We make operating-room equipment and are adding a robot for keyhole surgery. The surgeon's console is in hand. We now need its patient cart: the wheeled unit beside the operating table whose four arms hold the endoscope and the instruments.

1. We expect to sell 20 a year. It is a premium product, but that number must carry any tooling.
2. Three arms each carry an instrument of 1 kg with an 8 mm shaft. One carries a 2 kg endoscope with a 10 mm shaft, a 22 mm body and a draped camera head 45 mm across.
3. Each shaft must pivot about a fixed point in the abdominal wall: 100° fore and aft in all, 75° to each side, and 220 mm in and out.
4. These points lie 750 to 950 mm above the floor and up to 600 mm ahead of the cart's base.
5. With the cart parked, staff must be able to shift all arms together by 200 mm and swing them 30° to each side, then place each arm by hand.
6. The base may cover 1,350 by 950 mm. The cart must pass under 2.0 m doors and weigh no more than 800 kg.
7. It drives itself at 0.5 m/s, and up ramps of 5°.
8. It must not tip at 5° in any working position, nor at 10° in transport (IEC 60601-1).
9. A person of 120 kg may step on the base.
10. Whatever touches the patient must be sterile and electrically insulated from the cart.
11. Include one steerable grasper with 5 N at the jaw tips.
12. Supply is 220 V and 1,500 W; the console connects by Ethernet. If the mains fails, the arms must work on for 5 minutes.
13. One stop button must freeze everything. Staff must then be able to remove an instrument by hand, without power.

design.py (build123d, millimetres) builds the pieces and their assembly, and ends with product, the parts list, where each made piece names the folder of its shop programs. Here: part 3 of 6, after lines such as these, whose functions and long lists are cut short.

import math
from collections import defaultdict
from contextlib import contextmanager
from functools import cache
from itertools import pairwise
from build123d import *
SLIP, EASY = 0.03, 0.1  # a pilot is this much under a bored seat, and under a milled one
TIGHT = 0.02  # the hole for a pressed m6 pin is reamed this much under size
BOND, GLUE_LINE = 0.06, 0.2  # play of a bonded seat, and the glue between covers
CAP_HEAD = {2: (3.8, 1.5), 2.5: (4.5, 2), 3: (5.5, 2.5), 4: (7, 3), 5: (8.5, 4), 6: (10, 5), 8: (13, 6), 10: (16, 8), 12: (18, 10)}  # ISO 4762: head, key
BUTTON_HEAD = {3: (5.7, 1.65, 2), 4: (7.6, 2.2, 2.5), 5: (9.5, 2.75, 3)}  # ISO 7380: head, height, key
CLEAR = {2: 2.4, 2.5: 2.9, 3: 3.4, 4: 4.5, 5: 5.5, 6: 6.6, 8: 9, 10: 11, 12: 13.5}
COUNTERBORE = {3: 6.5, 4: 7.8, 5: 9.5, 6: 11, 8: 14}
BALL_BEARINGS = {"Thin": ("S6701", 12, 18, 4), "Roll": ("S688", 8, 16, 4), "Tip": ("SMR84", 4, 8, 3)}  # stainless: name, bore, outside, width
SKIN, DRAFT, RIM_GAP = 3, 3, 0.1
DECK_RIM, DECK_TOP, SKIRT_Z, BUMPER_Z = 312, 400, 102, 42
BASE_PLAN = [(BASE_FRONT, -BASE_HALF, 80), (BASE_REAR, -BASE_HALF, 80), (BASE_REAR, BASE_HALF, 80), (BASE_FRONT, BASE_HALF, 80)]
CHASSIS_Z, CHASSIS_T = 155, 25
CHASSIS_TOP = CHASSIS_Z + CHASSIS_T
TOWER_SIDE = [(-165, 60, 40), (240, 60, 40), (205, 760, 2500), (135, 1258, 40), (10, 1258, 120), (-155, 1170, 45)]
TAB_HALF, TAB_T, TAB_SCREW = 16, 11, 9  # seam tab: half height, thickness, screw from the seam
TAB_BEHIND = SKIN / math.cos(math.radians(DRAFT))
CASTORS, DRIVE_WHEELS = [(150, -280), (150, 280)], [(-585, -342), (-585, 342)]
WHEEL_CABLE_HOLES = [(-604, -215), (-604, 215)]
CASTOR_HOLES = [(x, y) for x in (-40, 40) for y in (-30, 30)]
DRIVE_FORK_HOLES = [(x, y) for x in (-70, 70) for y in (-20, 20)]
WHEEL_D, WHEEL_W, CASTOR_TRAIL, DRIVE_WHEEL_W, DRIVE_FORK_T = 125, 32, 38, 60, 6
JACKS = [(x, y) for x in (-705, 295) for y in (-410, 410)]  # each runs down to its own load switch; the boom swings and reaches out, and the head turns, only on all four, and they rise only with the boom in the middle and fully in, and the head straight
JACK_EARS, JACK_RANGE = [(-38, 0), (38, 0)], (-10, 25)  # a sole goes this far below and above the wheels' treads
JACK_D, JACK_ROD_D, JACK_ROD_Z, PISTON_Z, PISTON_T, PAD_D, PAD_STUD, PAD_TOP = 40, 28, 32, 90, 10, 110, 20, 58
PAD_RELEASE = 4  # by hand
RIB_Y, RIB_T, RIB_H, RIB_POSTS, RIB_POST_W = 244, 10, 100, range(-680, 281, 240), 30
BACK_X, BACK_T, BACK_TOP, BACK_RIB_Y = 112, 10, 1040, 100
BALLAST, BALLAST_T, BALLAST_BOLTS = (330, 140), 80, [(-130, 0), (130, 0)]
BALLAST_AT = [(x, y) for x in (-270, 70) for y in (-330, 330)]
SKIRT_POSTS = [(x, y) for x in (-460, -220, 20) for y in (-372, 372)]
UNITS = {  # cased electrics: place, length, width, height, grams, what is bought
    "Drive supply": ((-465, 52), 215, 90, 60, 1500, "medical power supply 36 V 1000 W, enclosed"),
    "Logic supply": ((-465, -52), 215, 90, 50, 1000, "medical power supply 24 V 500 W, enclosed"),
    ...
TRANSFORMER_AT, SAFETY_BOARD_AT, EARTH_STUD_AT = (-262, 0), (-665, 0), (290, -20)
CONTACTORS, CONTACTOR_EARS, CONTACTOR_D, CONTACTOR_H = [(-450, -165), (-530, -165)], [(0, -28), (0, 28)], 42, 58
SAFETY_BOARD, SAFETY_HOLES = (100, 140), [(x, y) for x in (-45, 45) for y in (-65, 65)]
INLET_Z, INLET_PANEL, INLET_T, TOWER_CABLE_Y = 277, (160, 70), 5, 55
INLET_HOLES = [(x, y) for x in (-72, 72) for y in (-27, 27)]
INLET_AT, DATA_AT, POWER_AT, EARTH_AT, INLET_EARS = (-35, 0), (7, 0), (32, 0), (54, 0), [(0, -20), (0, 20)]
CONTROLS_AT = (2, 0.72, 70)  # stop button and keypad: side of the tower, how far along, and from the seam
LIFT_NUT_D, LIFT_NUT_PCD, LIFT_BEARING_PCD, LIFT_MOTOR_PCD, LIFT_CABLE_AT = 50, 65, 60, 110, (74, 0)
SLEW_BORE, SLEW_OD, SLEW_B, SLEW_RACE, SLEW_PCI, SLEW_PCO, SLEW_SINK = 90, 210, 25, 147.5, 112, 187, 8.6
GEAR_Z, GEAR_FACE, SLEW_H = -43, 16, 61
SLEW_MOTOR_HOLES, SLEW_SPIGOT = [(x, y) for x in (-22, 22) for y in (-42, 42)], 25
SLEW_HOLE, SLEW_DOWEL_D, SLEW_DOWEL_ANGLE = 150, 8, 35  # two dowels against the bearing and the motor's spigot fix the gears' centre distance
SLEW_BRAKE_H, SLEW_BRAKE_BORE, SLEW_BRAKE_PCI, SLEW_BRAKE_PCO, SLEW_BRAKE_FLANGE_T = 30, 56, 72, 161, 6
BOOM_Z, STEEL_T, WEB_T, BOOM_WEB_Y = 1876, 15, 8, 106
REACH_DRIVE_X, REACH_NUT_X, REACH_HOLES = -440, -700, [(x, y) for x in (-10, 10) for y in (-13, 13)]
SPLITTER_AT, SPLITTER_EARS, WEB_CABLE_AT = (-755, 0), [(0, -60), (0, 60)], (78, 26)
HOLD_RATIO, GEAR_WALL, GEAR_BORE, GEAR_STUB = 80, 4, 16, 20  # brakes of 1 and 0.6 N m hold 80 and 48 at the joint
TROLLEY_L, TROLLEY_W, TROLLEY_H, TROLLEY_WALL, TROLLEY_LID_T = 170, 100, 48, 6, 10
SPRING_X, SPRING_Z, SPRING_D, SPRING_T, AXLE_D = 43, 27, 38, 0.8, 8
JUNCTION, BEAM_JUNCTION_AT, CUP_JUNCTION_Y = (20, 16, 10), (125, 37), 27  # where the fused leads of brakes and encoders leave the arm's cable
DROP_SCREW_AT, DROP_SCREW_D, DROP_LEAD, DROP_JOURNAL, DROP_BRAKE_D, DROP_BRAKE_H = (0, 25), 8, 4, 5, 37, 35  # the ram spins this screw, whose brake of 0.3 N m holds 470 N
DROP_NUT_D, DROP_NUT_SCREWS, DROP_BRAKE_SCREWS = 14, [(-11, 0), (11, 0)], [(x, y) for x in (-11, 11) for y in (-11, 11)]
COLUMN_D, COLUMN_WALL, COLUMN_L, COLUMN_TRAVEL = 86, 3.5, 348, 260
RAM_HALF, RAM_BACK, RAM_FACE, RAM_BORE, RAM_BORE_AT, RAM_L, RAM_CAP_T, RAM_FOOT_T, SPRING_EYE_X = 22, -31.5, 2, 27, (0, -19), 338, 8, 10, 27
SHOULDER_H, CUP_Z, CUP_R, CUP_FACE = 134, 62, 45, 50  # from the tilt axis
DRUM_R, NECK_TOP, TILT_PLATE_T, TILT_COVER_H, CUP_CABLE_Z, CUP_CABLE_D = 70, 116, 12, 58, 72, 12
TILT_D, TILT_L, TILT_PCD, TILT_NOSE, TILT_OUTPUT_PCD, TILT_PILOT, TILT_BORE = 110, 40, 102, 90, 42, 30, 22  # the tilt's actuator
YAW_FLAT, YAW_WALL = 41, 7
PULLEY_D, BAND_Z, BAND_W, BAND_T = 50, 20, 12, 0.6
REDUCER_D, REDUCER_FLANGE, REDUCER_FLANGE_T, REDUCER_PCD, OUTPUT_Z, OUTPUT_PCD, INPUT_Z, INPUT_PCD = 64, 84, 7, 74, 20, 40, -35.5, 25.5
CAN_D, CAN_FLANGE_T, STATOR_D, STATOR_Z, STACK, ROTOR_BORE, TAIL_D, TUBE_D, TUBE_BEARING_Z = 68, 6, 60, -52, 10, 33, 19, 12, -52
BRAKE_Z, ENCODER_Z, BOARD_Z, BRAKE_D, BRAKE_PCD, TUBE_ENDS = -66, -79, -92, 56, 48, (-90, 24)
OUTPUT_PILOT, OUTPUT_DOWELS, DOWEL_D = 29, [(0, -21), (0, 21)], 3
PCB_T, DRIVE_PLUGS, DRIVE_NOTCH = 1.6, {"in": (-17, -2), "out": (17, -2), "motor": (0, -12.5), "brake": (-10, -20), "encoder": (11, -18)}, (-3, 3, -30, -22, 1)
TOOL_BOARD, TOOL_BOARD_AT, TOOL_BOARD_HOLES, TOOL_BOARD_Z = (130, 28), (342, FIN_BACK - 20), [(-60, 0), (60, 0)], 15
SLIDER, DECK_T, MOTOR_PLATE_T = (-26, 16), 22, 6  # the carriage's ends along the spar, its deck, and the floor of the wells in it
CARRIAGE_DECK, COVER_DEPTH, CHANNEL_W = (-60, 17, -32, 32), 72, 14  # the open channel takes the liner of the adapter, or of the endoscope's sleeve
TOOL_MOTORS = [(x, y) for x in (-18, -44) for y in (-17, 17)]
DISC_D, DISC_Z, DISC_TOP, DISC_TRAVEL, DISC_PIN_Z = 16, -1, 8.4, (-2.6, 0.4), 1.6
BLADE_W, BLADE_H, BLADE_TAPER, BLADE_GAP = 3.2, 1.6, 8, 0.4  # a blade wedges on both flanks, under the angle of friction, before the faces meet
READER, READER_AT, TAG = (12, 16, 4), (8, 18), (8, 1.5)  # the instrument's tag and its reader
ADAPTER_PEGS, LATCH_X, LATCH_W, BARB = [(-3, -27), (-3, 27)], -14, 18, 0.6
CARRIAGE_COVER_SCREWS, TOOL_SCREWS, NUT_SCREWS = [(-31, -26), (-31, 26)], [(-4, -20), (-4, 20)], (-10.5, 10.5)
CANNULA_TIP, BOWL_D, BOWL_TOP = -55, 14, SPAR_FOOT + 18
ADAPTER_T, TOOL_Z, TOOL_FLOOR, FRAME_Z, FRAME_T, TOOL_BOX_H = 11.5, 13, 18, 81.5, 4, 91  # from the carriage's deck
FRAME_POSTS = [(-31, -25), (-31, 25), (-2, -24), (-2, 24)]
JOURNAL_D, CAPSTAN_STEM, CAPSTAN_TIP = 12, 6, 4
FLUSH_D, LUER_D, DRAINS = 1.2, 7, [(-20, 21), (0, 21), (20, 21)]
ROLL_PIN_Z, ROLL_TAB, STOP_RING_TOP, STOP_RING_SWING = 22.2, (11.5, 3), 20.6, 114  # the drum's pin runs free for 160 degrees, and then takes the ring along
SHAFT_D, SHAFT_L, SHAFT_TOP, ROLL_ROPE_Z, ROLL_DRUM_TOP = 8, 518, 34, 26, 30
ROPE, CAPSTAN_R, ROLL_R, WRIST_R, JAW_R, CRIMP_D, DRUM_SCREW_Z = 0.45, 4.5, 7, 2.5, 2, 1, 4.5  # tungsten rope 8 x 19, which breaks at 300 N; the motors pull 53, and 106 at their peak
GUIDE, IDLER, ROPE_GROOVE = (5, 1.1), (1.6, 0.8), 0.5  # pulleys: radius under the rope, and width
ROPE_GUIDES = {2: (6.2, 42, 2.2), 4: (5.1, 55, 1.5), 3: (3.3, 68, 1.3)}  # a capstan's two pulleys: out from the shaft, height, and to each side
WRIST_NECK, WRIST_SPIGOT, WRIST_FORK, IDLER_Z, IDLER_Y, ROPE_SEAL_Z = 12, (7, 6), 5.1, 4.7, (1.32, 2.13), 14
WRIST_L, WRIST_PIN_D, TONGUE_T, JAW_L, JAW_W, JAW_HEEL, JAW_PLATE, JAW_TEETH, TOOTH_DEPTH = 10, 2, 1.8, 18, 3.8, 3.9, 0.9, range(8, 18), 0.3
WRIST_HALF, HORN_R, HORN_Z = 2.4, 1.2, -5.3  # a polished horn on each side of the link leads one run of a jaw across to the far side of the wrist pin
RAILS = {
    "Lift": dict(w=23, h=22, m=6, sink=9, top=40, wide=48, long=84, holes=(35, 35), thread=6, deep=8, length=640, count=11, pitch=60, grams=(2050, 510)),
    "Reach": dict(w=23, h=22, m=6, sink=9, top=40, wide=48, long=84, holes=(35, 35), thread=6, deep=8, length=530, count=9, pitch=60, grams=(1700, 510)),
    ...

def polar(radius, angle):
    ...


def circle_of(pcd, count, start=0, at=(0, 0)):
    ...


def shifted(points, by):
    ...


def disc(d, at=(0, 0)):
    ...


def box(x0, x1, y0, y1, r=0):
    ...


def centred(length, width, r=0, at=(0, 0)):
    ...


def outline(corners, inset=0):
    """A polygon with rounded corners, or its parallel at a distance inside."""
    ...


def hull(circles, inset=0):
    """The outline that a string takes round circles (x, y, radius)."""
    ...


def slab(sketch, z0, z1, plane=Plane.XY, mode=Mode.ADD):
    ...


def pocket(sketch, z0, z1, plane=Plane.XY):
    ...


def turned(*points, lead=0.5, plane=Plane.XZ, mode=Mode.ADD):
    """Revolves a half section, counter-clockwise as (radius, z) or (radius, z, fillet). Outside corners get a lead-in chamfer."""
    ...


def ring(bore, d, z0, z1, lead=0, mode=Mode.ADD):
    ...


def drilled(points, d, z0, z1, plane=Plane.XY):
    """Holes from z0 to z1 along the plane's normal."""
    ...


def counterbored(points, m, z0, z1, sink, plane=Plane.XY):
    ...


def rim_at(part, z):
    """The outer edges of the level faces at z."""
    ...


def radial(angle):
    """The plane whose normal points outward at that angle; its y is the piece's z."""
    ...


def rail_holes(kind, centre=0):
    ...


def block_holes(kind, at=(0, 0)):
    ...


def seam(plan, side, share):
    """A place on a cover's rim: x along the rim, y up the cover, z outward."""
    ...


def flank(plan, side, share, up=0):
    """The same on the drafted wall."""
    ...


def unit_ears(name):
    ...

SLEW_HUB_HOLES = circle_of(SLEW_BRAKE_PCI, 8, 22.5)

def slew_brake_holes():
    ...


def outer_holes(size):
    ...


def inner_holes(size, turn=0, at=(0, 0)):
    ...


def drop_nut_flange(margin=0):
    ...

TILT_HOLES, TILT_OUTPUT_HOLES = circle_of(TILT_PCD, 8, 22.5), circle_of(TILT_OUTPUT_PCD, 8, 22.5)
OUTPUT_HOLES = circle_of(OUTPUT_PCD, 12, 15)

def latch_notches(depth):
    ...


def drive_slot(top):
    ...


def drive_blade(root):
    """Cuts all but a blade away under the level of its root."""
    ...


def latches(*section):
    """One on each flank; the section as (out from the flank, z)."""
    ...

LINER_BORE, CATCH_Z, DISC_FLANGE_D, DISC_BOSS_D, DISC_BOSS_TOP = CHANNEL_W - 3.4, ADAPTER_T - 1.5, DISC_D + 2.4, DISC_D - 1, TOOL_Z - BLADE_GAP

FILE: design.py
def adapter_disc_blank():
    low, flange, z = DISC_TOP + BLADE_GAP - BLADE_H, DISC_FLANGE_D / 2, ADAPTER_T - 1.7
    with BuildPart() as blank:
        turned((0, low), (DISC_D / 2, low), (DISC_D / 2, z), (flange, z), (flange, z + 1), (DISC_BOSS_D / 2, z + 1), (DISC_BOSS_D / 2, DISC_BOSS_TOP), (0, DISC_BOSS_TOP), lead=0.2)
    return blank.part


def make_adapter_disc():
    """Captive by its flange, which is the barrier's labyrinth. It floats between the motor's disc and the capstan, and insulates the instrument."""
    with BuildPart() as coupling:
        add(adapter_disc_blank())
        drive_blade(DISC_TOP + BLADE_GAP)
        drive_slot(DISC_BOSS_TOP)
    return coupling.part


def bearing_seats(kind, points, mouth, back):
    """Bonded seats from the face at mouth, with a lip that touches only the outer ring."""
    _, _, d, width = BALL_BEARINGS[kind]
    drilled(points, d + EASY, mouth, mouth + math.copysign(width, back - mouth))
    drilled(points, d - 1.6, mouth, back)


def make_instrument_base():
    """Its lug ends the stop ring's swing, and so the roll: the controller finds the roll's zero midway between the two ends."""
    reach, width = ROLL_TAB
    sweep_of_tab = outline([(0, 0, 0), *[(*polar(30, k * STOP_RING_SWING / 2), 0) for k in range(-2, 3)]]) + [Rot(0, 0, side * STOP_RING_SWING) * box(0, 30, -width / 2, width / 2) for side in (-1, 1)]
    with BuildPart() as base:
        slab(box(*CARRIAGE_DECK, 10), TOOL_Z, TOOL_FLOOR)
        slab(disc(2 * reach + 4) - disc(2 * ROLL_R + 4.8) - sweep_of_tab, TOOL_FLOOR, STOP_RING_TOP)
        bearing_seats("Thin", TOOL_MOTORS, TOOL_FLOOR, TOOL_Z)
        bearing_seats("Roll", [(0, 0)], TOOL_FLOOR, TOOL_Z)
        drilled([READER_AT], TAG[0] + 0.2, TOOL_Z, TOOL_Z + TAG[1])
        counterbored(FRAME_POSTS, 3, TOOL_Z, TOOL_FLOOR, 2.5)
        for notch in latch_notches(BARB + 0.2):
            pocket(notch, TOOL_Z, TOOL_FLOOR)
    return base.part


def make_stop_ring():
    """Gives the roll its lost turn between the drum's pin and the base's lug."""
    (reach, width), low = ROLL_TAB, TOOL_FLOOR + 0.1
    with BuildPart() as stop:
        slab(disc(2 * ROLL_R + 4), low, STOP_RING_TOP + 0.4)
        slab(box(0, reach, -width / 2, width / 2), low, ROLL_PIN_Z + 1.4)
        drilled([(0, 0)], 2 * ROLL_R + 0.3, low, ROLL_DRUM_TOP)
    return stop.part


def guide_plane(k):
    """The upright plane through the shaft and a capstan; its x points to the capstan."""
    x, y = TOOL_MOTORS[k - 1]
    return radial(math.degrees(math.atan2(y, x)) - 90)


def make_instrument_frame():
    """Upper bearings of capstans and shaft. Its tower takes the ropes' pull from the shaft's upper bearing, and carries the pulleys that lead the ropes into the shaft."""
    x0, x1, y0, y1 = CARRIAGE_DECK
    top, room = FRAME_Z + FRAME_T, GUIDE[0] + ROPE + 0.35
    with BuildPart() as frame:
        slab(box(x0 + 2.3, x1 - 2.3, y0 + 2.3, y1 - 2.3, 8), FRAME_Z, top)
        for at in FRAME_POSTS:
            slab(disc(8, at), TOOL_FLOOR, FRAME_Z)
        slab(disc(24, (-1, 0)), ROLL_DRUM_TOP, FRAME_Z)
        bearing_seats("Roll", [(0, 0)], ROLL_DRUM_TOP, SHAFT_TOP + 0.5)
        drilled([(0, 0)], FLUSH_D + 0.3, SHAFT_TOP, top)
        for k, (out, z, apart) in ROPE_GUIDES.items():
            drilled([(0, 0)], SHAFT_D - 2, SHAFT_TOP, z + room)
            drilled([(out, z)], WRIST_PIN_D + 0.1, -15, 15, guide_plane(k))
            for middle in (-apart, apart):
                pocket(box(out - room, 15, z - room, z + room), middle - GUIDE[1] / 2 - 0.1, middle + GUIDE[1] / 2 + 0.1, guide_plane(k))
        bearing_seats("Tip", TOOL_MOTORS, FRAME_Z, top)
        drilled(FRAME_POSTS, 2.3, TOOL_FLOOR, TOOL_FLOOR + 13)
        drilled(FRAME_POSTS[:2], 2.3, top, top - 10)
    return frame.part


def make_instrument_box():
    """A squeeze on the upper ends of its two levers frees it from the adapter. The flush comes back up the shaft, and leaves by the drains."""
    x0, x1, y0, y1 = CARRIAGE_DECK
    roof, barb, pivot = TOOL_BOX_H - 2, CATCH_Z - 0.05, 28
    with BuildPart() as case:
        slab(box(*CARRIAGE_DECK, 10), TOOL_FLOOR + 0.2, TOOL_BOX_H)
        chamfer(rim_at(case, TOOL_BOX_H), 1.5)
        pocket(box(x0 + 2, x1 - 2, y0 + 2, y1 - 2, 8), TOOL_FLOOR, roof)
        for at in FRAME_POSTS[:2]:
            slab(disc(8, at), FRAME_Z + FRAME_T, roof)
        drilled(FRAME_POSTS[:2], CLEAR[3], FRAME_Z, TOOL_BOX_H)
        drilled([(0, 0)], LUER_D + 1, roof, TOOL_BOX_H)
        drilled(DRAINS, 3, x0, x1, Plane.YZ)
        latches((0, pivot + 1.4), (0, pivot), (2, pivot), (2, barb), (-BARB, barb), (-BARB, barb - 0.5), (2, barb - 4), (4, barb - 4), (4, pivot + 22), (2, pivot + 22), (2, pivot + 1.4))
    return case.part


def make_capstan():
    """It stands between two ball bearings, and does not slide."""
    low, journal, stem, tip, top = TOOL_Z - BLADE_H, JOURNAL_D / 2, (CAPSTAN_STEM - SLIP) / 2, CAPSTAN_TIP / 2, FRAME_Z + FRAME_T - 0.5
    with BuildPart() as capstan:
        turned((0, low), (journal, low), (journal, TOOL_FLOOR), (7, TOOL_FLOOR), (7, TOOL_FLOOR + 1), (stem, TOOL_FLOOR + 1), (stem, FRAME_Z), (tip, FRAME_Z), (tip, top), (0, top), lead=0.2)
        drive_blade(TOOL_Z)
    return capstan.part


def make_rope_drum():
    """Two sit on a capstan, each with the crimp of one run in its collar. They are turned against each other to tension the rope, and then clamped."""
    bore, collar = CAPSTAN_STEM / 2, CAPSTAN_R + 2.5
    with BuildPart() as drum:
        turned((bore, 0), (CAPSTAN_R, 0), (CAPSTAN_R, DRUM_SCREW_Z - 2), (collar, DRUM_SCREW_Z - 2), (collar, DRUM_SCREW_Z + 2), (bore, DRUM_SCREW_Z + 2), lead=0)
        drilled([(0, -CAPSTAN_R - CRIMP_D)], CRIMP_D, 0, DRUM_SCREW_Z + 2)
        drilled([(0, DRUM_SCREW_Z)], 2.5, 0, collar, radial(90))
    return drum.part


def make_roll_drum():
    """Its lands bear on the inner rings of the shaft's two bearings."""
    bore, land, low, top = (SHAFT_D + EASY) / 2, 5.5, TOOL_FLOOR, ROLL_DRUM_TOP
    with BuildPart() as drum:
        turned((bore, low), (land, low), (land, low + 0.5), (ROLL_R, low + 0.5), (ROLL_R, top - 0.5), (land, top - 0.5), (land, top), (bore, top), lead=0.3)
        drilled([(0, ROLL_ROPE_Z + z) for z in (-1, 1)], CRIMP_D, 0, ROLL_R, radial(0))  # for the crimps
        drilled([(0, ROLL_PIN_Z)], WRIST_PIN_D - TIGHT, 0, ROLL_R, radial(180))
    return drum.part


def make_rope_pulley(radius, width):
    bore, rim, half, groove = (WRIST_PIN_D + SLIP) / 2, radius + ROPE, width / 2, ROPE_GROOVE / 2
    with BuildPart() as pulley:
        turned((bore, -half), (rim, -half), (rim, -groove), (radius, -groove), (radius, groove), (rim, groove), (rim, half), (bore, half), lead=0)
    return pulley.part


def make_guide_pulley():
    return make_rope_pulley(*GUIDE)


def make_wrist_idler():
    return make_rope_pulley(*IDLER)


WRIST_Z = SHAFT_TOP - SHAFT_L - WRIST_NECK  # the wrist pin, from the carriage's deck


def make_instrument_shaft():
    end = SHAFT_TOP - SHAFT_L
    with BuildPart() as shaft:
        ring(SHAFT_D - 2, SHAFT_D, end, SHAFT_TOP)
        turned((0, end), (WRIST_SPIGOT[0] / 2, end), (WRIST_SPIGOT[0] / 2, end + WRIST_SPIGOT[1] + 0.5), (0, end + WRIST_SPIGOT[1] + 2.6), lead=0, mode=Mode.SUBTRACT)
    return shaft.part


FORK_TOP = IDLER_Z + 2.5


def wrist_base_blank():
    spigot, bore, top = (WRIST_SPIGOT[0] - BOND) / 2, SHAFT_D / 2 - 1, WRIST_NECK + WRIST_SPIGOT[1]
    with BuildPart() as blank:
        turned((0, -3), (SHAFT_D / 2, -3, 1), (SHAFT_D / 2, WRIST_NECK), (spigot, WRIST_NECK), (spigot, top), (bore, top), (bore, FORK_TOP - 0.2), (0, FORK_TOP - 0.2), lead=0.1)
    return blank.part


def make_wrist_base():
    """About the wrist pin, which lies along y."""
    with BuildPart() as clevis:
        add(wrist_base_blank())
        pocket(centred(2 * SHAFT_D, WRIST_FORK), -3, FORK_TOP)
        drilled([(0, 0), (0, IDLER_Z)], WRIST_PIN_D - TIGHT, -SHAFT_D, SHAFT_D, Plane.XZ)
    return clevis.part


WRIST_SLIT, SLIT_Z, EAR_Z = ROPE_GROOVE + 0.1, -WRIST_R - 0.6, 2 - WRIST_L

def make_wrist_link():
    """A ring in the tongue's slit makes the groove for the pitch rope, whose crimp sits in the cross hole under it."""
    fork, half = JAW_W / 2 + 0.05, WRIST_HALF
    with BuildPart() as link:
        slab(hull([(0, 0, 3), (-2, -WRIST_L - 1.2, 1), (2, -WRIST_L - 1.2, 1)]), -half, half, Plane.XZ)
        for y0, y1 in ((-half, -TONGUE_T / 2), (TONGUE_T / 2, half)):
            pocket(box(-5, 5, EAR_Z, 4) - disc(2 * HORN_R, (0, HORN_Z)), y0, y1, Plane.XZ)
        pocket(centred(10, WRIST_SLIT), SLIT_Z, 3)
        pocket(box(-fork, fork, -15, EAR_Z + 1.1, 1.1), -half, half, Plane.XZ)
        drilled([(0, SLIT_Z)], CRIMP_D, -half, half, Plane.XZ)
        drilled([(0, 0)], WRIST_PIN_D + SLIP, -half, half, Plane.XZ)
        drilled([(0, -WRIST_L)], WRIST_PIN_D - TIGHT, -4, 4, Plane.YZ)
    return link.part


def make_jaw():
    """About its pin. The hubs of the two lie side by side; the toothed blades have the full width, and close on each other. The link's ear is the drum's outer flange."""
    hub, half = JAW_R + 0.6, JAW_W / 2
    blade = outline([(0, 0, 0), (JAW_L, 0, 0), (JAW_L, 1.3, 0.8), (0, hub - 0.1, 0)])
    with BuildPart() as jaw:
        slab(hull([(0, 0, hub), (hub, 0, 1.1)]) + blade, SLIP, JAW_PLATE)
        slab(disc(2 * JAW_R), JAW_PLATE, half)
        slab(blade & box(JAW_HEEL, JAW_L, 0, hub), -half, half)
        for x in JAW_TEETH:
            pocket(outline([(x - TOOTH_DEPTH, 0, 0), (x + TOOTH_DEPTH, 0, 0), (x, TOOTH_DEPTH, 0)]), -half, half)
        drilled([(0, 0)], WRIST_PIN_D + EASY, 0, half)  # with play for the hardening; the rope's tension takes it up
        drilled([(hub, 0)], CRIMP_D, 0, half)  # for the rope's crimp
    return jaw.part


# ======== Circuit boards, bare
def make_drive_board():
    with BuildPart() as board:
        ring(13, BRAKE_D, 0, PCB_T)
        pocket(box(*DRIVE_NOTCH), 0, PCB_T)
        drilled(circle_of(BRAKE_PCD, 3, 90), 3.2, 0, PCB_T)
    return board.part


def make_tool_board():
    with BuildPart() as board:
        slab(centred(*TOOL_BOARD), 0, PCB_T)
        drilled(TOOL_BOARD_HOLES, 3.2, 0, PCB_T)
    return board.part


def make_safety_board():
    with BuildPart() as board:
        slab(centred(*SAFETY_BOARD), 0, PCB_T)
        drilled(SAFETY_HOLES, 3.2, 0, PCB_T)
    return board.part


# ======== Bought parts, by their outsides
def make_screw(m, length):
    """ISO 4762."""
    head, key = CAP_HEAD[m]
    with BuildPart() as screw:
        turned((0, -length), (m / 2, -length), (m / 2, 0), (head / 2, 0), (head / 2, m), (0, m), lead=0)
        hex_socket(key, m / 2, m)
    return screw.part


def make_button_screw(m, length):
    """ISO 7380."""
    head, height, key = BUTTON_HEAD[m]
    with BuildPart() as screw:
        turned((0, -length), (m / 2, -length), (m / 2, 0), (head / 2, 0), (head / 2, height / 4), (0.7 * key, height), (0, height), lead=0)
        hex_socket(key, height / 4, height)
    return screw.part


def make_countersunk_screw(m, length):
    """ISO 10642."""
    with BuildPart() as screw:
        turned((0, -length), (m / 2, -length), (m / 2, -0.62 * m), (1.12 * m, 0), (0, 0), lead=0)
        hex_socket(2, -1.3, 0)
    return screw.part


def make_set_screw(m, length):
    """ISO 4026."""
    with BuildPart() as screw:
        ring(0, m, -length, 0, lead=0.5)
        hex_socket(1.3, -2, 0)
    return screw.part


def make_tapping_screw(d, length):
    with BuildPart() as screw:
        turned((0, -length), (d / 10, -length), (d / 2, 0.8 * d - length), (d / 2, 0), (0.95 * d, 0), (0.95 * d, d / 2), (0.63 * d, 0.83 * d), (0, 0.83 * d), lead=0)
        for size in ((d, d / 5), (d / 5, d)):
            pocket(centred(*size), d / 3, d)
    return screw.part


def hexagon(across):
    return outline([(*p, 0) for p in circle_of(across / math.cos(math.pi / 6), 6)])


def hex_socket(across, z0, z1):
    pocket(hexagon(across), z0, z1)


def make_nut(m, across, height):
    with BuildPart() as nut:
        slab(hexagon(across), 0, height)
        drilled([(0, 0)], m, 0, height)
    return nut.part


def make_ring(bore, d, z0, z1):
    with BuildPart() as part:
        ring(bore, d, z0, z1)
    return part.part


def make_ball_ring(bore, d, width=7):
    with BuildPart() as part:
        ring(bore, d, 0, width, lead=0.3)
    return part.part


def make_small_ring(kind, outer):
    _, bore, d, width = BALL_BEARINGS[kind]
    middle = (bore + d) / 2
    return make_ball_ring(middle + 0.05, d, width) if outer else make_ball_ring(bore, middle - 0.05, width)


def make_pin(d, length):
    """ISO 2338, m6."""
    with BuildPart() as pin:
        ring(0, d, 0, length, lead=d / 10)
    return pin.part


def make_grommet(hole, plate):
    r, lip = hole / 2, hole / 2 + 0.8
    with BuildPart() as grommet:
        turned((r - 1, -1), (lip, -1), (lip, 0), (r, 0), (r, plate), (lip, plate), (lip, plate + 1), (r - 1, plate + 1), lead=0)
    return grommet.part


def make_standoff(m, length):
    """Its stud points to -z."""
    with BuildPart() as standoff:
        slab(hexagon(2 * m), 0, length)
        slab(disc(m), -1.6 * m, 0)
        drilled([(0, 0)], m, length, length - 2.5 * m)
    return standoff.part


def make_rail(kind):
    rail = RAILS[kind]
    with BuildPart() as part:
        slab(rail_section(rail), -rail["length"] / 2, rail["length"] / 2, Plane.YZ)
        counterbored([(x, 0) for x in rail_holes(kind)], rail["m"], rail["h"], 0, rail["sink"])
    return part.part


def rail_section(rail, play=0):
    w, h = rail["w"] / 2, rail["h"]
    side = [(w, 0), (w, 0.55 * h), (w - 0.15 * h, 0.7 * h), (w, 0.85 * h), (w, h)]
    return outline([(x, y, 0) for x, y in side] + [(-x, y, 0) for x, y in side[::-1]], -play)


def make_rail_carriage(kind):
    rail = RAILS[kind]
    with BuildPart() as part:
        slab(centred(rail["long"], rail["wide"]), rail["h"] / 4, rail["top"])
        pocket(rail_section(rail, 0.04), -rail["long"], rail["long"], Plane.YZ)
        drilled(block_holes(kind), rail["thread"], rail["top"], rail["top"] - rail["deep"])
    return part.part


def make_outer_ring(od, b, race, holes, m, sink=0):
    """Of a crossed roller bearing, with the rollers' V track."""
    r, v = race / 2 + 0.25, b / 5
    with BuildPart() as part:
        turned((r, 0), (od / 2, 0), (od / 2, b), (r, b), (r, b / 2 + v), (r + v, b / 2), (r, b / 2 - v))
        drilled(holes, CLEAR[m], 0, b)
        if sink:
            drilled(holes, COUNTERBORE[m], 0, sink)
    return part.part


def make_inner_ring(bore, b, race, holes=(), m=None, sink=0):
    """The row of rollers is one ridge on this ring."""
    r, v = race / 2, b / 5
    with BuildPart() as part:
        turned((bore / 2, 0), (r, 0), (r, b / 2 - v), (r + v, b / 2), (r, b / 2 + v), (r, b), (bore / 2, b))
        if holes:
            drilled(holes, CLEAR[m], 0, b)
        if sink:
            drilled(holes, COUNTERBORE[m], b, b - sink)
    return part.part


def make_joint_outer_ring(size):
    return make_outer_ring(size["od"], size["b"], size["race"], outer_holes(size), size["mo"])


def make_joint_inner_ring(size):
    return make_inner_ring(size["bore"], size["b"], size["race"], inner_holes(size), size["mi"])


def brake_holes(size):
    return circle_of(size["pcb"], 3, 30)


def make_gear_case(size):
    """Circular spline of a set-up joint's gear, with the back plate that holds the input's bearing."""
    low, top, teeth, relief = size["b"], size["b"] + size["gear"], size["flex"] / 2 + 0.2, size["race"] / 2 + 2
    with BuildPart() as case:
        turned((relief, low), (size["case"] / 2, low), (size["case"] / 2, top), (GEAR_STUB / 2 + 0.05, top), (GEAR_STUB / 2 + 0.05, top - GEAR_WALL), (teeth, top - GEAR_WALL), (teeth, low + 8), (relief, low + 8))
        drilled(outer_holes(size), CLEAR[size["mo"]], low, top)
        drilled(brake_holes(size), 3, top, top - GEAR_WALL)
    return case.part


def make_flexspline(size):
    low, top, r = size["b"], size["b"] + size["gear"] - GEAR_WALL - 0.5, size["flex"] / 2
    with BuildPart() as cup:
        turned((size["bore"] / 2, low), (r, low), (r, top), (r - 1, top), (r - 1, low + GEAR_WALL), (size["bore"] / 2, low + GEAR_WALL), lead=0.3)
        drilled(inner_holes(size), CLEAR[size["mi"]], low, low + GEAR_WALL)
    return cup.part


def make_gear_input(size):
    low, back, r = size["b"] + GEAR_WALL + size["mi"] + 0.5, size["b"] + size["gear"], size["flex"] / 2 - 1.05
    with BuildPart() as generator:
        ring(GEAR_BORE, 2 * r, low, back - GEAR_WALL - 0.1, lead=0.3)
        ring(GEAR_BORE, GEAR_STUB, low + 1, back + size["brake"], lead=0.5)
    return generator.part


def make_disc_brake(d, height, hub, holes):
    with BuildPart() as body:
        ring(hub + 0.1, d, 0, height, lead=0.5)
        drilled([(0, 0)], d - 13, 2, 5)
        drilled(holes, CLEAR[3], 0, height)
    return body.part


def make_disc_brake_hub(d, top, hub, bore):
    with BuildPart() as rotor:
        ring(bore, hub, 0.5, top, lead=0.3)
        ring(hub - 1, d - 14, 2, 5)
    return rotor.part


def make_joint_brake(size):
    return make_disc_brake(size["brake_d"], size["brake"], GEAR_STUB + 5, brake_holes(size))


def make_joint_brake_hub(size):
    return make_disc_brake_hub(size["brake_d"], size["brake"], GEAR_STUB + 5, GEAR_STUB + BOND)


DROP_SCREW_TOP = DROP_BRAKE_H + 6


def make_drop_screw():
    """From the trolley's floor. Its end stops just short of the rail's carriage."""
    r, journal, end = DROP_SCREW_D / 2, DROP_JOURNAL / 2, RAM_L - COLUMN_L - COLUMN_TRAVEL - TROLLEY_WALL + 0.5
    with BuildPart() as screw:
        turned((0, end), (r, end), (r, 0.5), (journal, 0.5), (journal, DROP_SCREW_TOP), (0, DROP_SCREW_TOP), lead=0.3)
    return screw.part


def make_drop_nut():
    with BuildPart() as nut:
        slab(drop_nut_flange(), 0, 4)
        ring(0, DROP_NUT_D - SLIP, 0.5 - RAM_CAP_T, 7, lead=0.3)
        drilled([(0, 0)], DROP_SCREW_D + 0.1, -RAM_CAP_T, 7)
        drilled(DROP_NUT_SCREWS, CLEAR[3], 0, 4)
    return nut.part


def make_tilt_drive():
    nose, top = (TILT_NOSE - SLIP) / 2, TILT_PLATE_T + TILT_L
    with BuildPart() as case:
        turned((34, 0), (nose, 0), (nose, TILT_PLATE_T), (TILT_D / 2, TILT_PLATE_T), (TILT_D / 2, top), (TILT_BORE / 2, top), (TILT_BORE / 2, 10), (34, 10))
        drilled(TILT_HOLES, CLEAR[4], TILT_PLATE_T, top)
    return case.part


def make_tilt_drive_output():
    bore, pilot, face = TILT_BORE / 2, (TILT_PILOT - SLIP) / 2, YAW_FLAT - CUP_FACE
    with BuildPart() as flange:
        turned((bore, face - 4), (pilot, face - 4), (pilot, face), (28, face), (28, 0), (33.9, 0), (33.9, 9.9), (bore, 9.9))
        drilled(TILT_OUTPUT_HOLES, 5, face, face + 11)
    return flange.part


def make_balance_spring():
    """The coil on its spool; the strip that it pays out is a line among the cables."""
    half, bore = TROLLEY_W / 2 - TROLLEY_WALL - 0.3, AXLE_D / 2 + 0.05
    with BuildPart() as spool:
        turned((bore, -half), (7, -half), (7, -16), (SPRING_D / 2, -16), (SPRING_D / 2, 16), (7, 16), (7, half), (bore, half))
    return spool.part


def make_reducer():
    r, flange = REDUCER_D / 2, REDUCER_FLANGE / 2
    with BuildPart() as case:
        turned((12.45, -28.5), (r, -28.5), (r, 0), (flange, 0), (flange, REDUCER_FLANGE_T), (r, REDUCER_FLANGE_T), (r, OUTPUT_Z - 2.5), (27.45, OUTPUT_Z - 2.5), (27.45, 2), (12.45, 2))
        drilled(circle_of(REDUCER_PCD, 12), 3.5, 0, REDUCER_FLANGE_T)
    return case.part


def make_reducer_output():
    with BuildPart() as output:
        turned((12.45, 2.3), (27, 2.3), (27, OUTPUT_Z), (OUTPUT_PILOT / 2, OUTPUT_Z), (OUTPUT_PILOT / 2, OUTPUT_Z - 2), (12.45, OUTPUT_Z - 2), lead=0.3)
        drilled(OUTPUT_HOLES, 3, OUTPUT_Z, OUTPUT_Z - 7.5)
    return output.part


def make_wave_generator():
    with BuildPart() as shaft:
        turned((9.5, INPUT_Z), (16, INPUT_Z), (16, -28.9), (12, -28.9), (12, OUTPUT_Z - 2.5), (9.5, OUTPUT_Z - 2.5))
        drilled(circle_of(INPUT_PCD, 6), 3, INPUT_Z, -28.9)
    return shaft.part


def make_stator():
    top = STATOR_Z + STACK
    with BuildPart() as stator:
        turned((21.5, STATOR_Z), (22, STATOR_Z), (22, STATOR_Z - 4.5, 2), (27.5, STATOR_Z - 4.5, 2), (27.5, STATOR_Z), (STATOR_D / 2, STATOR_Z),
               (STATOR_D / 2, top), (27.5, top), (27.5, top + 4.5, 2), (22, top + 4.5, 2), (22, top), (21.5, top), lead=0.3)
    return stator.part


def make_motor_brake():
    with BuildPart() as body:
        turned((13, ENCODER_Z), (BRAKE_D / 2, ENCODER_Z), (BRAKE_D / 2, BRAKE_Z), (19.5, BRAKE_Z), (19.5, BRAKE_Z - 3), (13, BRAKE_Z - 3))
        drilled(circle_of(BRAKE_PCD, 3, 90), CLEAR[3], BRAKE_Z, ENCODER_Z)
        pocket(box(-3, 3, -30, -21), ENCODER_Z, BRAKE_Z)
    return body.part


def make_motor_brake_disc():
    with BuildPart() as hub:
        turned((TAIL_D / 2, BRAKE_Z - 10), (12.5, BRAKE_Z - 10), (12.5, BRAKE_Z - 3), (19, BRAKE_Z - 3), (19, BRAKE_Z - 0.5), (TAIL_D / 2, BRAKE_Z - 0.5), lead=0)
    return hub.part


def make_encoder():
    with BuildPart() as reader:
        ring(37, BRAKE_D, ENCODER_Z - 9, ENCODER_Z)
        for at in circle_of(BRAKE_PCD, 3, 90):
            slab(disc(6, at), BOARD_Z, ENCODER_Z - 9)
        drilled(circle_of(BRAKE_PCD, 3, 90), CLEAR[3], BOARD_Z, ENCODER_Z)
        pocket(box(-3, 3, -30, -21), BOARD_Z, ENCODER_Z)
    return reader.part


def make_band(span):
    """A turnbuckle in each run sets the tension and the angle between the pulleys. The hole for each pulley's screw travels with the pulley, and is drawn as a slot."""
    r, buckle = PULLEY_D / 2, 0.6 * span
    with BuildPart() as band:
        slab(hull([(0, 0, r + BAND_T), (span, 0, r + BAND_T)]), -BAND_W / 2, BAND_W / 2)
        pocket(hull([(0, 0, r), (span, 0, r)]), -BAND_W, BAND_W)
        for x0, x1 in ((-30, 6), (span - 6, span + 30)):
            pocket(box(x0, x1, -30, 30), -2.1, 2.1)
        pocket(box(buckle - 8, buckle + 8, -30, 30), -BAND_W, BAND_W)
        for y in (-r - 1.5, r + 1.5):
            for x in (buckle - 12, buckle + 12):
                slab(centred(8, 6, 0, (x, y)), -BAND_W / 2, BAND_W / 2)
            slab(Pos(y, 0) * hexagon(5), buckle - 8, buckle + 8, Plane.YZ)
    return band.part


def make_clutch_button():
    with BuildPart() as button:
        slab(centred(18, 30, 5), 0, 4)
        chamfer(rim_at(button, 4), 1)
        slab(disc(12), -5, 0)
    return button.part


def make_spindle_drive(d, length, block, holes, hole):
    """Motor, gear and thrust bearing of a ball screw that runs along +x; block: half length, half width, bottom and top of its foot."""
    with BuildPart() as case:
        slab(centred(2 * block[0], 2 * block[1]), *block[2:])
        slab(disc(d), -block[0] - length, -block[0], Plane.YZ)
        drilled(holes, hole, *block[2:])
        drilled([(0, 0)], d / 4 + 0.1, 0, block[0], Plane.YZ)
    return case.part


def make_spindle(d, start, end, journal):
    with BuildPart() as screw:
        slab(disc(journal), 0.1, start, Plane.YZ)
        slab(disc(d), start, end, Plane.YZ)
    return screw.part


def make_insertion_nut():
    with BuildPart() as nut:
        slab(centred(27, 18, 6), -4, 0)
        slab(disc(14 - SLIP), 0, 14)
        drilled([(0, 0)], 8.1, -4, 14)
        drilled([(x, 0) for x in NUT_SCREWS], CLEAR[3], -4, 0)
    return nut.part


def make_reach_nut():
    with BuildPart() as nut:
        slab(centred(36, 38), -16, 20)
        drilled([(0, 0)], 12.1, -18, 18, Plane.YZ)
        drilled(REACH_HOLES, 5, 20, 8)
    return nut.part


def make_tool_motor():
    with BuildPart() as case:
        turned((0, -68), (8, -68), (8, 0), (3, 0), (3, 2), (1.55, 2), (1.55, -8), (0, -8), lead=0)
        drilled(circle_of(12, 2), 2, 0, -5)
    return case.part


def make_tool_motor_shaft():
    with BuildPart() as shaft:
        ring(0, 3, -7.9, MOTOR_PLATE_T + 6.8)
        pocket(box(-2, 2, 1, 2), 3, MOTOR_PLATE_T + 7)
    return shaft.part


def make_lift_motor_output():
    with BuildPart() as sleeve:
        ring(20, 34, 2, 39.9)
        pocket(box(0, 12.8, -3.01, 3.01), 2, 39.9)  # DIN 6885
    return sleeve.part


def make_lift_screw():
    with BuildPart() as screw:
        turned((0, -400), (16, -400), (16, 0), (12.5, 0), (12.5, 44), (10 + TIGHT / 2, 44), (10 + TIGHT / 2, 80), (0, 80))
        add(make_lift_key(), mode=Mode.SUBTRACT)
    return screw.part


def make_lift_key():
    """DIN 6885 A."""
    with BuildPart() as key:
        slab(hull([(0, 55, 3), (0, 74, 3)]), 6.5, 12.5, Plane.YZ)
    return key.part


def make_lift_nut():
    pilot = (LIFT_NUT_D - SLIP) / 2
    with BuildPart() as nut:
        turned((16.05, -55), (pilot, -55), (pilot, 0), (40, 0), (40, 12), (16.05, 12))
        drilled(circle_of(LIFT_NUT_PCD, 4, 45), CLEAR[8], 0, 12)
    return nut.part


def make_lift_motor():
    with BuildPart() as case:
        slab(centred(96, 96, 8), 0, 10)
        slab(disc(80), 10, 72)
        slab(centred(62, 62, 8), 72, 205)
        drilled([(0, 0)], 34.2, 0, 40)
        drilled(circle_of(LIFT_MOTOR_PCD, 4, 45), CLEAR[6], 0, 10)
    return case.part


def make_slew_motor():
    with BuildPart() as case:
        slab(centred(66, 98, 8), 0, 8)
        slab(centred(66, 66, 8), 8, 58)
        slab(disc(52, (0, 31)), 33, 150, Plane.YZ)
        ring(20.4, SLEW_SPIGOT - SLIP, -6, 0)
        drilled([(0, 0)], 16.2, 0, 30)
        drilled(SLEW_MOTOR_HOLES, CLEAR[6], 0, 8)
    return case.part


def make_slew_brake():
    r = SLEW_HOLE / 2 - 1
    with BuildPart() as case:
        slab(disc(SLEW_BRAKE_PCO + 11) & centred(200, 2 * r - 2), STEEL_T, STEEL_T + SLEW_BRAKE_FLANGE_T)
        slab(disc(2 * r), 1, SLEW_BRAKE_H)
        drilled([(0, 0)], SLEW_BORE - 1, 0, SLEW_BRAKE_H)
        drilled([(0, 0)], 2 * r - 11, 4, 12)
        drilled(slew_brake_holes(), CLEAR[5], STEEL_T, SLEW_BRAKE_H)
    return case.part


def make_slew_brake_hub():
    with BuildPart() as hub:
        ring(SLEW_BRAKE_BORE, SLEW_BORE - 2, 0, SLEW_BRAKE_H, lead=0.5)
        ring(SLEW_BORE - 4, SLEW_HOLE - 14, 4, 12)
        counterbored(SLEW_HUB_HOLES, 6, SLEW_BRAKE_H, 0, 7)
    return hub.part


def make_slew_motor_shaft():
    end, seat = GEAR_Z - STEEL_T, (16 - SLIP) / 2
    with BuildPart() as shaft:
        turned((0, end + 0.3), (seat, end + 0.3), (seat, end + GEAR_FACE), (10, end + GEAR_FACE), (10, -0.5), (8, -0.5), (8, 29.9), (0, 29.9))
        drilled([(0, 0)], 5, end, end + 13)
        slab(box(5, 10, -2.48, 2.48), end + 1, end + GEAR_FACE - 1)  # DIN 6885 key
    return shaft.part


def make_castor_plate():
    with BuildPart() as plate:
        slab(centred(104, 82, 10), CHASSIS_Z - 4, CHASSIS_Z)
        slab(disc(50), CHASSIS_Z - 16, CHASSIS_Z - 4)
        drilled(CASTOR_HOLES, CLEAR[8], CHASSIS_Z - 4, CHASSIS_Z)
    return plate.part


def make_castor_fork():
    axle, half = (CASTOR_TRAIL, WHEEL_D / 2), WHEEL_W / 2 + 0.5
    with BuildPart() as fork:
        turned((0, CHASSIS_Z - 22), (36, CHASSIS_Z - 22), (36, CHASSIS_Z - 5), (25.1, CHASSIS_Z - 5), (25.1, CHASSIS_Z - 16), (0, CHASSIS_Z - 16))
        for y0, y1 in ((-half - 4, -half), (half, half + 4)):
            slab(hull([(*axle, 14), (25, CHASSIS_Z - 21, 3), (-25, CHASSIS_Z - 21, 3)]), y0, y1, Plane.XZ)
        slab(disc(12, axle), -half, half, Plane.XZ)
    return fork.part


def make_wheel(width):
    with BuildPart() as wheel:
        turned((6.05, -width / 2), (WHEEL_D / 2, -width / 2, 6), (WHEEL_D / 2, width / 2, 6), (6.05, width / 2))
    return wheel.part


def make_drive_fork():
    axle, half = (0, WHEEL_D / 2), DRIVE_WHEEL_W / 2 + 0.5
    with BuildPart() as fork:
        slab(centred(160, 60, 10) + centred(70, 2 * (half + DRIVE_FORK_T)), CHASSIS_Z - 4, CHASSIS_Z)
        for y0, y1 in ((-half - DRIVE_FORK_T, -half), (half, half + DRIVE_FORK_T)):
            slab(hull([(*axle, 30), (28, CHASSIS_Z - 3, 2), (-28, CHASSIS_Z - 3, 2)]), y0, y1, Plane.XZ)
        slab(disc(12, axle), -half, half, Plane.XZ)
        drilled(DRIVE_FORK_HOLES, CLEAR[8], CHASSIS_Z - 4, CHASSIS_Z)
    return fork.part


def make_parking_jack():
    low, high = PISTON_Z + JACK_RANGE[0], PISTON_Z + PISTON_T + JACK_RANGE[1]
    with BuildPart() as case:
        slab(centred(96, 52, 10), CHASSIS_TOP, CHASSIS_TOP + 8)
        slab(centred(52, 52, 10), CHASSIS_TOP + 8, CHASSIS_TOP + 115)
        slab(disc(JACK_D), low - 20, CHASSIS_TOP)
        drilled([(0, 0)], JACK_ROD_D + 0.1, 0, low)
        drilled([(0, 0)], JACK_ROD_D + 6.1, low, high)
        drilled(JACK_EARS, CLEAR[8], CHASSIS_TOP, CHASSIS_TOP + 8)
    return case.part


def make_parking_foot():
    """Where its pad meets a level floor."""
    with BuildPart() as foot:
        slab(disc(JACK_ROD_D), JACK_ROD_Z, PISTON_Z)
        slab(disc(JACK_ROD_D + 6), PISTON_Z, PISTON_Z + PISTON_T)
        drilled([(0, 0)], PAD_STUD, JACK_ROD_Z, PAD_TOP + PAD_RELEASE)
    return foot.part


def make_foot_pad():
    """Without power, a spanner screws it up until its stud bottoms. It then skims the floor: the cart rolls, and the pad still catches it if the boom stands out."""
    with BuildPart() as pad:
        turned((0, 0), (PAD_D / 2, 0), (PAD_D / 2, 5), (PAD_STUD, 12), (0, 12), lead=0)
        slab(hexagon(24), 12, 20)
        slab(disc(PAD_STUD), 20, PAD_TOP)
    return pad.part


def make_contactor():
    with BuildPart() as case:
        slab(hull([(*at, 7) for at in CONTACTOR_EARS]), 0, 2)
        ring(0, CONTACTOR_D, 0, CONTACTOR_H, lead=1)
        drilled(CONTACTOR_EARS, CLEAR[5], 0, 2)
    return case.part


def make_keypad():
    """Thumb stick for the wheels, keys for feet, lift, swing, reach and head, and the enabling bar that must be held with each."""
    with BuildPart() as pad:
        slab(centred(90, 90, 10), 0, 14)
        fillet(rim_at(pad, 14), 3)
        slab(disc(22), -30, 0)
        slab(centred(12, 72, 4, (-32, 0)), 14, 17)
        for at in [(x, y) for x in (16, 31) for y in range(-30, 31, 15)]:
            slab(disc(11, at), 14, 16)
        slab(disc(16, (-8, 0)), 14, 28)
    return pad.part


def make_cased_unit(name):
    length, width, height = UNITS[name][1:4]
    with BuildPart() as case:
        slab(centred(length, width, 4), 0, 2)
        slab(centred(length - 26, width, 3), 2, height)
        for k in range(-3, 4):
            pocket(centred(length - 60, 4, 0, (0, k * 10)), height - 3, height)
        drilled(unit_ears(name), CLEAR[5], 0, 2)
    return case.part


def make_brake_junction():
    with BuildPart() as case:
        slab(centred(*JUNCTION[:2], 2), 0, JUNCTION[2])
    return case.part


def make_bus_splitter():
    with BuildPart() as case:
        slab(centred(44, 132, 6), 0, 4)
        slab(centred(44, 104, 4), 4, 26)
        drilled(SPLITTER_EARS, CLEAR[5], 0, 4)
    return case.part


def make_transformer():
    with BuildPart() as toroid:
        turned((4.5, 0), (85, 0, 6), (85, 88, 18), (4.5, 88))
    return toroid.part


def make_mains_inlet():
    with BuildPart() as inlet:
        slab(centred(51.5, 31, 2), 0, 3)
        slab(hull([(*at, 5) for at in INLET_EARS]), 0, 3)
        slab(centred(47, 27.5, 1.5), -45, 0)
        pocket(centred(24.5, 16.5, 3, (-9, 0)), -14, 3)
        slab(centred(11, 19, 1, (15, 0)), 3, 6)
        drilled(INLET_EARS, CLEAR[3], 0, 3)
    return inlet.part


def make_panel_socket(thread, collar, nose, length):
    with BuildPart() as socket:
        slab(disc(thread), -12, 0)
        slab(hexagon(collar), 0, 4)
        slab(disc(nose), 4, length)
    return socket.part


def make_stop_button():
    with BuildPart() as button:
        turned((0, -47), (11, -47), (11, 0), (14.75, 0), (14.75, 11), (10, 11), (10, 20), (20, 20), (20, 39, 8), (0, 39))
    return button.part


def make_cannula_seal():
    """Its lip closes round the shaft, its duckbill when there is none, and its skirt grips the bowl."""
    r, plug = SHAFT_D / 2, BOWL_D / 2 + 0.6
    with BuildPart() as seal:
        turned((r, -9), (r + 0.6, -9), (r + 0.6, -3), (plug, -3), (plug, 0), (11.8, 0), (11.8, -6), (13.5, -6), (13.5, 8), (r - 0.2, 8), (r - 0.2, 7), (r + 0.2, 7), (r + 0.2, -3), (r, -3), lead=0)
        slab(disc(6, (0, 4)), 12, 26, radial(180))  # ISO 80369-7 Luer
        drilled([(0, 4)], 2.5, 5, 26, radial(180))
        drilled([(-5.7, 0)], 1.8, -3, 4)
    return seal.part


def seal_holes():
    """Where the six runs of rope pierce the seal, by capstan and hand."""
    holes = {(2, hand): (hand * 2.2, 0) for hand in (-1, 1)}
    for k, side in ((3, 1), (4, -1)):
        holes |= {(k, hand): (-side * hand * x, side * hand * y) for hand, x, y in ((-1, 1.6, 1), (1, 1.2, 1.9))}
    return holes


def make_rope_seal():
    """Keeps gas and fluid out of the instrument's shaft."""
    with BuildPart() as seal:
        slab(disc(SHAFT_D - 1), 0, 3)
        drilled(seal_holes().values(), ROPE, 0, 3)
    return seal.part


def make_flush_tube():
    """From a Luer port on the instrument's box to just above the rope seal."""
    end, seat, r = WRIST_Z + ROPE_SEAL_Z + 7, FRAME_Z + FRAME_T, FLUSH_D / 2
    with BuildPart() as tube:
        turned((r - 0.15, end), (r, end), (r, seat), (LUER_D / 2, seat), (LUER_D / 2, seat + 12), (2.15, seat + 12), (1.9, seat + 3), (r - 0.15, seat + 3), lead=0)  # ISO 80369-7 Luer
    return tube.part


def make_tag_reader():
    with BuildPart() as reader:
        slab(centred(*READER[:2], 3), 0, READER[2])
    return reader.part


def make_thumb_screw(m, length):
    """DIN 464."""
    with BuildPart() as screw:
        turned((0, -length), (m / 2, -length), (m / 2, 0), (m, 0), (m, m + 2), (2 * m, m + 2), (2 * m, 2 * m + 1.5), (0, 2 * m + 1.5), lead=0.3)
    return screw.part


# ======== Where each copy goes, in the order of assembly
PLACES, BODIES = defaultdict(list), defaultdict(list)
ORDER, JOINS, JOINTS, STOPS, COUPLES, DRIVES, TOOLS, SPRINGS, CABLES, FOLLOWERS = [[]], [], [], [], [], [], [], [], [], []
UP, DOWN, AHEAD, BEHIND = (0, 0, 1), (0, 0, -1), (1, 0, 0), (-1, 0, 0)
ORIGIN, FLIP, UPRIGHT, ACROSS = Location(), Rot(180, 0, 0), Rot(90, 0, 0), Plane.YZ.location


def point(frame, at=(0, 0, 0)):
    return [round(v, 4) for v in (frame * Pos(*at)).position]


def way(frame, along=UP):
    return [round(v, 7) for v in (frame * Pos(*along)).position - frame.position]


def copy_of(piece, place, body):
    PLACES[piece].append(place)
    BODIES[body].append(f"{piece}-{len(PLACES[piece])}")
    return BODIES[body][-1]


def step(names, frame, side, travel):
    ORDER[-1].append({"put": names, "from": way(frame, side), "travel": travel})
    return names


def comes_by(frame, *moves):
    """The way of the last step, from its place outward."""
    ORDER[-1][-1] = {"put": ORDER[-1][-1]["put"], "path": [way(frame, move) for move in moves]}


def put(piece, place, body, side=UP, travel=60):
    return step([copy_of(piece, place, body)], place, side, travel)[0]


def put_unit(parts, side=UP, travel=60):
    """The parts of one bought unit, each as (piece, place, body)."""
    return step([copy_of(*part) for part in parts], parts[0][1], side, travel)


def screws(m, length, frame, points, z, body, kind="Screw M"):
    """Their heads bear on the level z of the frame."""
    return step([copy_of(f"{kind}{m}x{length}", frame * Pos(*at, z), body) for at in points], frame, UP, length + 2)


def screws_up(m, length, frame, points, z, body, kind="Screw M"):
    return screws(m, length, frame * FLIP, [(x, -y) for x, y in points], -z, body, kind)


BUTTON, COUNTERSUNK, SET, TAPPING = "Button screw M", "Countersunk screw M", "Set screw M", "Tapping screw "


@contextmanager
def aside(name, frame=ORIGIN, side=UP, travel=60):
    """What is put here is built aside, and comes in as one."""
    ORDER.append([])
    yield
    steps = ORDER.pop()
    ORDER[0].append({"group": name, "steps": steps})
    step([f"@{name}"], frame, side, travel)


def join(how, piece, *others):
    JOINS.extend([other, piece, how] for other in others)


def joint(name, on, moves, frame, limits=None, now=0, kind="hinge", axis=UP, **more):
    JOINTS.append({"name": name, "type": kind, "on": on, "moves": moves, "at": point(frame), "axis": way(frame, axis), **more})
    if limits:
        JOINTS[-1]["range"] = [limit - now for limit in limits]


def stops(*pairs):
    """What meets at the two ends of the last joint."""
    STOPS.extend({"joint": JOINTS[-1]["name"], "at": at, "between": list(pair)} for at, pair in zip(JOINTS[-1]["range"], pairs))


def couple(follows, drive, ratio, between, **more):
    COUPLES.append({"follows": follows, "drive": drive, "ratio": ratio, "between": list(between), **more})


def drive(name, by, rated, peak, speed, brake=True):
    DRIVES.append({"joint": name, "by": list(by), "rated": rated, "peak": peak, "speed": speed, "brake": brake})


def guide(kind, seat, body, rider, positions, side=AHEAD):
    """A rail, screwed down, and the carriages that are run onto it."""
    rail = RAILS[kind]
    track = put(f"{kind} rail", seat, body)
    length = {"Lift": 20, "Reach": 25, "Beam": 16, "Column": 16, "Spar": 8}[kind]
    screws(rail["m"], length, seat, [(x, 0) for x in rail_holes(kind)], rail["h"] - rail["sink"], body)
    return track, *[put(f"{kind} rail carriage", seat * Pos(x, 0, 0), rider, side, rail["length"] / 2 - side[0] * x + rail["long"]) for x in positions]


def standoffs(length, frame, points, body, m=5):
    return step([copy_of(f"Standoff M{m}x{length}", frame * Pos(*at), body) for at in points], frame, UP, 12)


def bond_tabs(cover, frame, plan, tabs, body):
    join("glue", cover, *[put("Seam tab", frame * seam(plan, *tab).location * Pos(0, 0, -TAB_BEHIND), body, DOWN, 12) for tab in tabs])


def tab_screws(frame, plan, tabs, body):
    for tab in tabs:
        screws(3.5, 13, frame * flank(plan, *tab).location, [(0, TAB_SCREW)], 0, body, TAPPING)


ON_CHASSIS, SKIRT = Pos(0, 0, CHASSIS_TOP), Pos(0, 0, DECK_RIM) * FLIP
INLET = SKIRT * flank(BASE_PLAN, 1, 0.5, DECK_RIM - INLET_Z).location
KEYPAD = UPRIGHT * flank(TOWER_SIDE, *CONTROLS_AT).location
STOP_BUTTON = Plane([v * k for v, k in zip(KEYPAD.position, (1, -1, 1))], z_dir=[v * k for v, k in zip(Plane(KEYPAD).z_dir, (1, -1, 1))]).location

def build_base():
    under = Pos(0, 0, CHASSIS_Z)
    with aside("chassis", travel=200):
        chassis = put("Chassis", under, "base")
        join("weld", chassis, *[put("Chassis rib", ON_CHASSIS * Pos(0, side * RIB_Y + RIB_T / 2, 0) * UPRIGHT, "base", (0, 1, 0)) for side in (-1, 1)])  # MIG fillets
        back = put("Back plate", ON_CHASSIS * Pos(BACK_X, 0, 0) * ACROSS, "base", (0, 1, 0))
        ribs = [put("Back rib", ON_CHASSIS * Pos(BACK_X + BACK_T, side * BACK_RIB_Y + RIB_T / 2, 0) * UPRIGHT, "base", (0, 1, 0)) for side in (-1, 1)]
        join("weld", chassis, back, *ribs)
        join("weld", back, *ribs)
        for n, at in enumerate(CASTORS, 1):
            fork, wheel, axle = f"castor {n} fork", f"castor {n} wheel", Pos(at[0] + CASTOR_TRAIL, at[1], WHEEL_D / 2) * UPRIGHT
            put_unit([("Castor plate", Pos(*at), "base"), ("Castor fork", Pos(*at), fork), ("Castor wheel", axle, wheel)], DOWN)
            screws_up(8, 16, under, shifted(CASTOR_HOLES, at), -4, "base")
            joint(f"castor {n} swivel", "base", fork, Pos(*at, CHASSIS_Z - 10))
            joint(f"castor {n} roll", fork, wheel, axle)
        for n, at in enumerate(DRIVE_WHEELS, 1):
            wheel, axle = f"drive wheel {n}", Pos(*at, WHEEL_D / 2) * UPRIGHT
            motor = put_unit([("Drive fork", Pos(*at), "base"), ("Drive wheel", axle, wheel)], DOWN)
            screws_up(8, 16, under, shifted(DRIVE_FORK_HOLES, at), -4, "base")
            joint(wheel, "base", wheel, axle)
            drive(wheel, motor, 25, 40, 550)  # together 800 N; a ramp of 5 degrees asks 713
        standoffs(50, under * FLIP, SKIRT_POSTS, "base")
        with aside("skirt", side=DOWN, travel=330):
            skirt = put("Skirt", SKIRT, "base")
            join("glue", skirt, put("Bumper", Pos(0, 0, SKIRT_Z) * FLIP, "base"))
        screws(5, 12, SKIRT, SKIRT_POSTS, DECK_RIM - SKIRT_Z, "base", BUTTON)
        for n, at in enumerate(JACKS, 1):
            jack = put_unit([("Parking jack", Pos(*at), "base"), ("Parking foot", Pos(*at), f"foot {n}")], UP, 300)
            screws(8, 20, ON_CHASSIS, shifted(JACK_EARS, at), 8, "base")
            put("Foot pad", Pos(*at), f"foot {n}", DOWN)
            joint(f"parking foot {n}", "base", f"foot {n}", Pos(*at, PISTON_Z), JACK_RANGE, kind="slide")
            stops(jack, jack)
            drive(f"parking foot {n}", jack, 3500, 4000, 2)
    with aside("inlet", INLET):
        put("Inlet panel", INLET, "base")
        put("Mains inlet", INLET * Pos(*INLET_AT, INLET_T), "base")
        screws(3, 8, INLET, shifted(INLET_EARS, INLET_AT), INLET_T + 3, "base")
        put("Console socket", INLET * Pos(*DATA_AT, INLET_T), "base")
        put("Power switch", INLET * Pos(*POWER_AT, INLET_T), "base")
        put("Equipotential pin", INLET * Pos(*EARTH_AT, INLET_T), "base")
    screws(4, 12, INLET, INLET_HOLES, INLET_T, "base", BUTTON)
    step([copy_of("Nut M4", INLET * Pos(*at, -SKIN) * FLIP, "base") for at in INLET_HOLES], INLET, DOWN, 10)
    for at in WHEEL_CABLE_HOLES:
        put("Chassis grommet", under * Pos(*at), "base")
    for at in CONTACTORS:
        put("Contactor", ON_CHASSIS * Pos(*at), "base")
        screws(5, 10, ON_CHASSIS, shifted(CONTACTOR_EARS, at), 2, "base")
    screws(5, 10, ON_CHASSIS, [EARTH_STUD_AT], 0, "base")
    put("Transformer", ON_CHASSIS * Pos(*TRANSFORMER_AT), "base")
    screws(8, 100, ON_CHASSIS, [TRANSFORMER_AT], 88, "base")
    for name, unit in UNITS.items():
        put(name, ON_CHASSIS * Pos(*unit[0]), "base")
        screws(5, 10, ON_CHASSIS, shifted(unit_ears(name), unit[0]), 2, "base")
    board = ON_CHASSIS * Pos(*SAFETY_BOARD_AT)
    standoffs(10, board, SAFETY_HOLES, "base", 3)
    put("Safety board", board * Pos(0, 0, 10), "base")
    screws(3, 8, board, SAFETY_HOLES, 10 + PCB_T, "base")
    for at in BALLAST_AT:
        put("Ballast", ON_CHASSIS * Pos(*at), "base")
        screws(12, 100, ON_CHASSIS, shifted(BALLAST_BOLTS, at), BALLAST_T, "base")
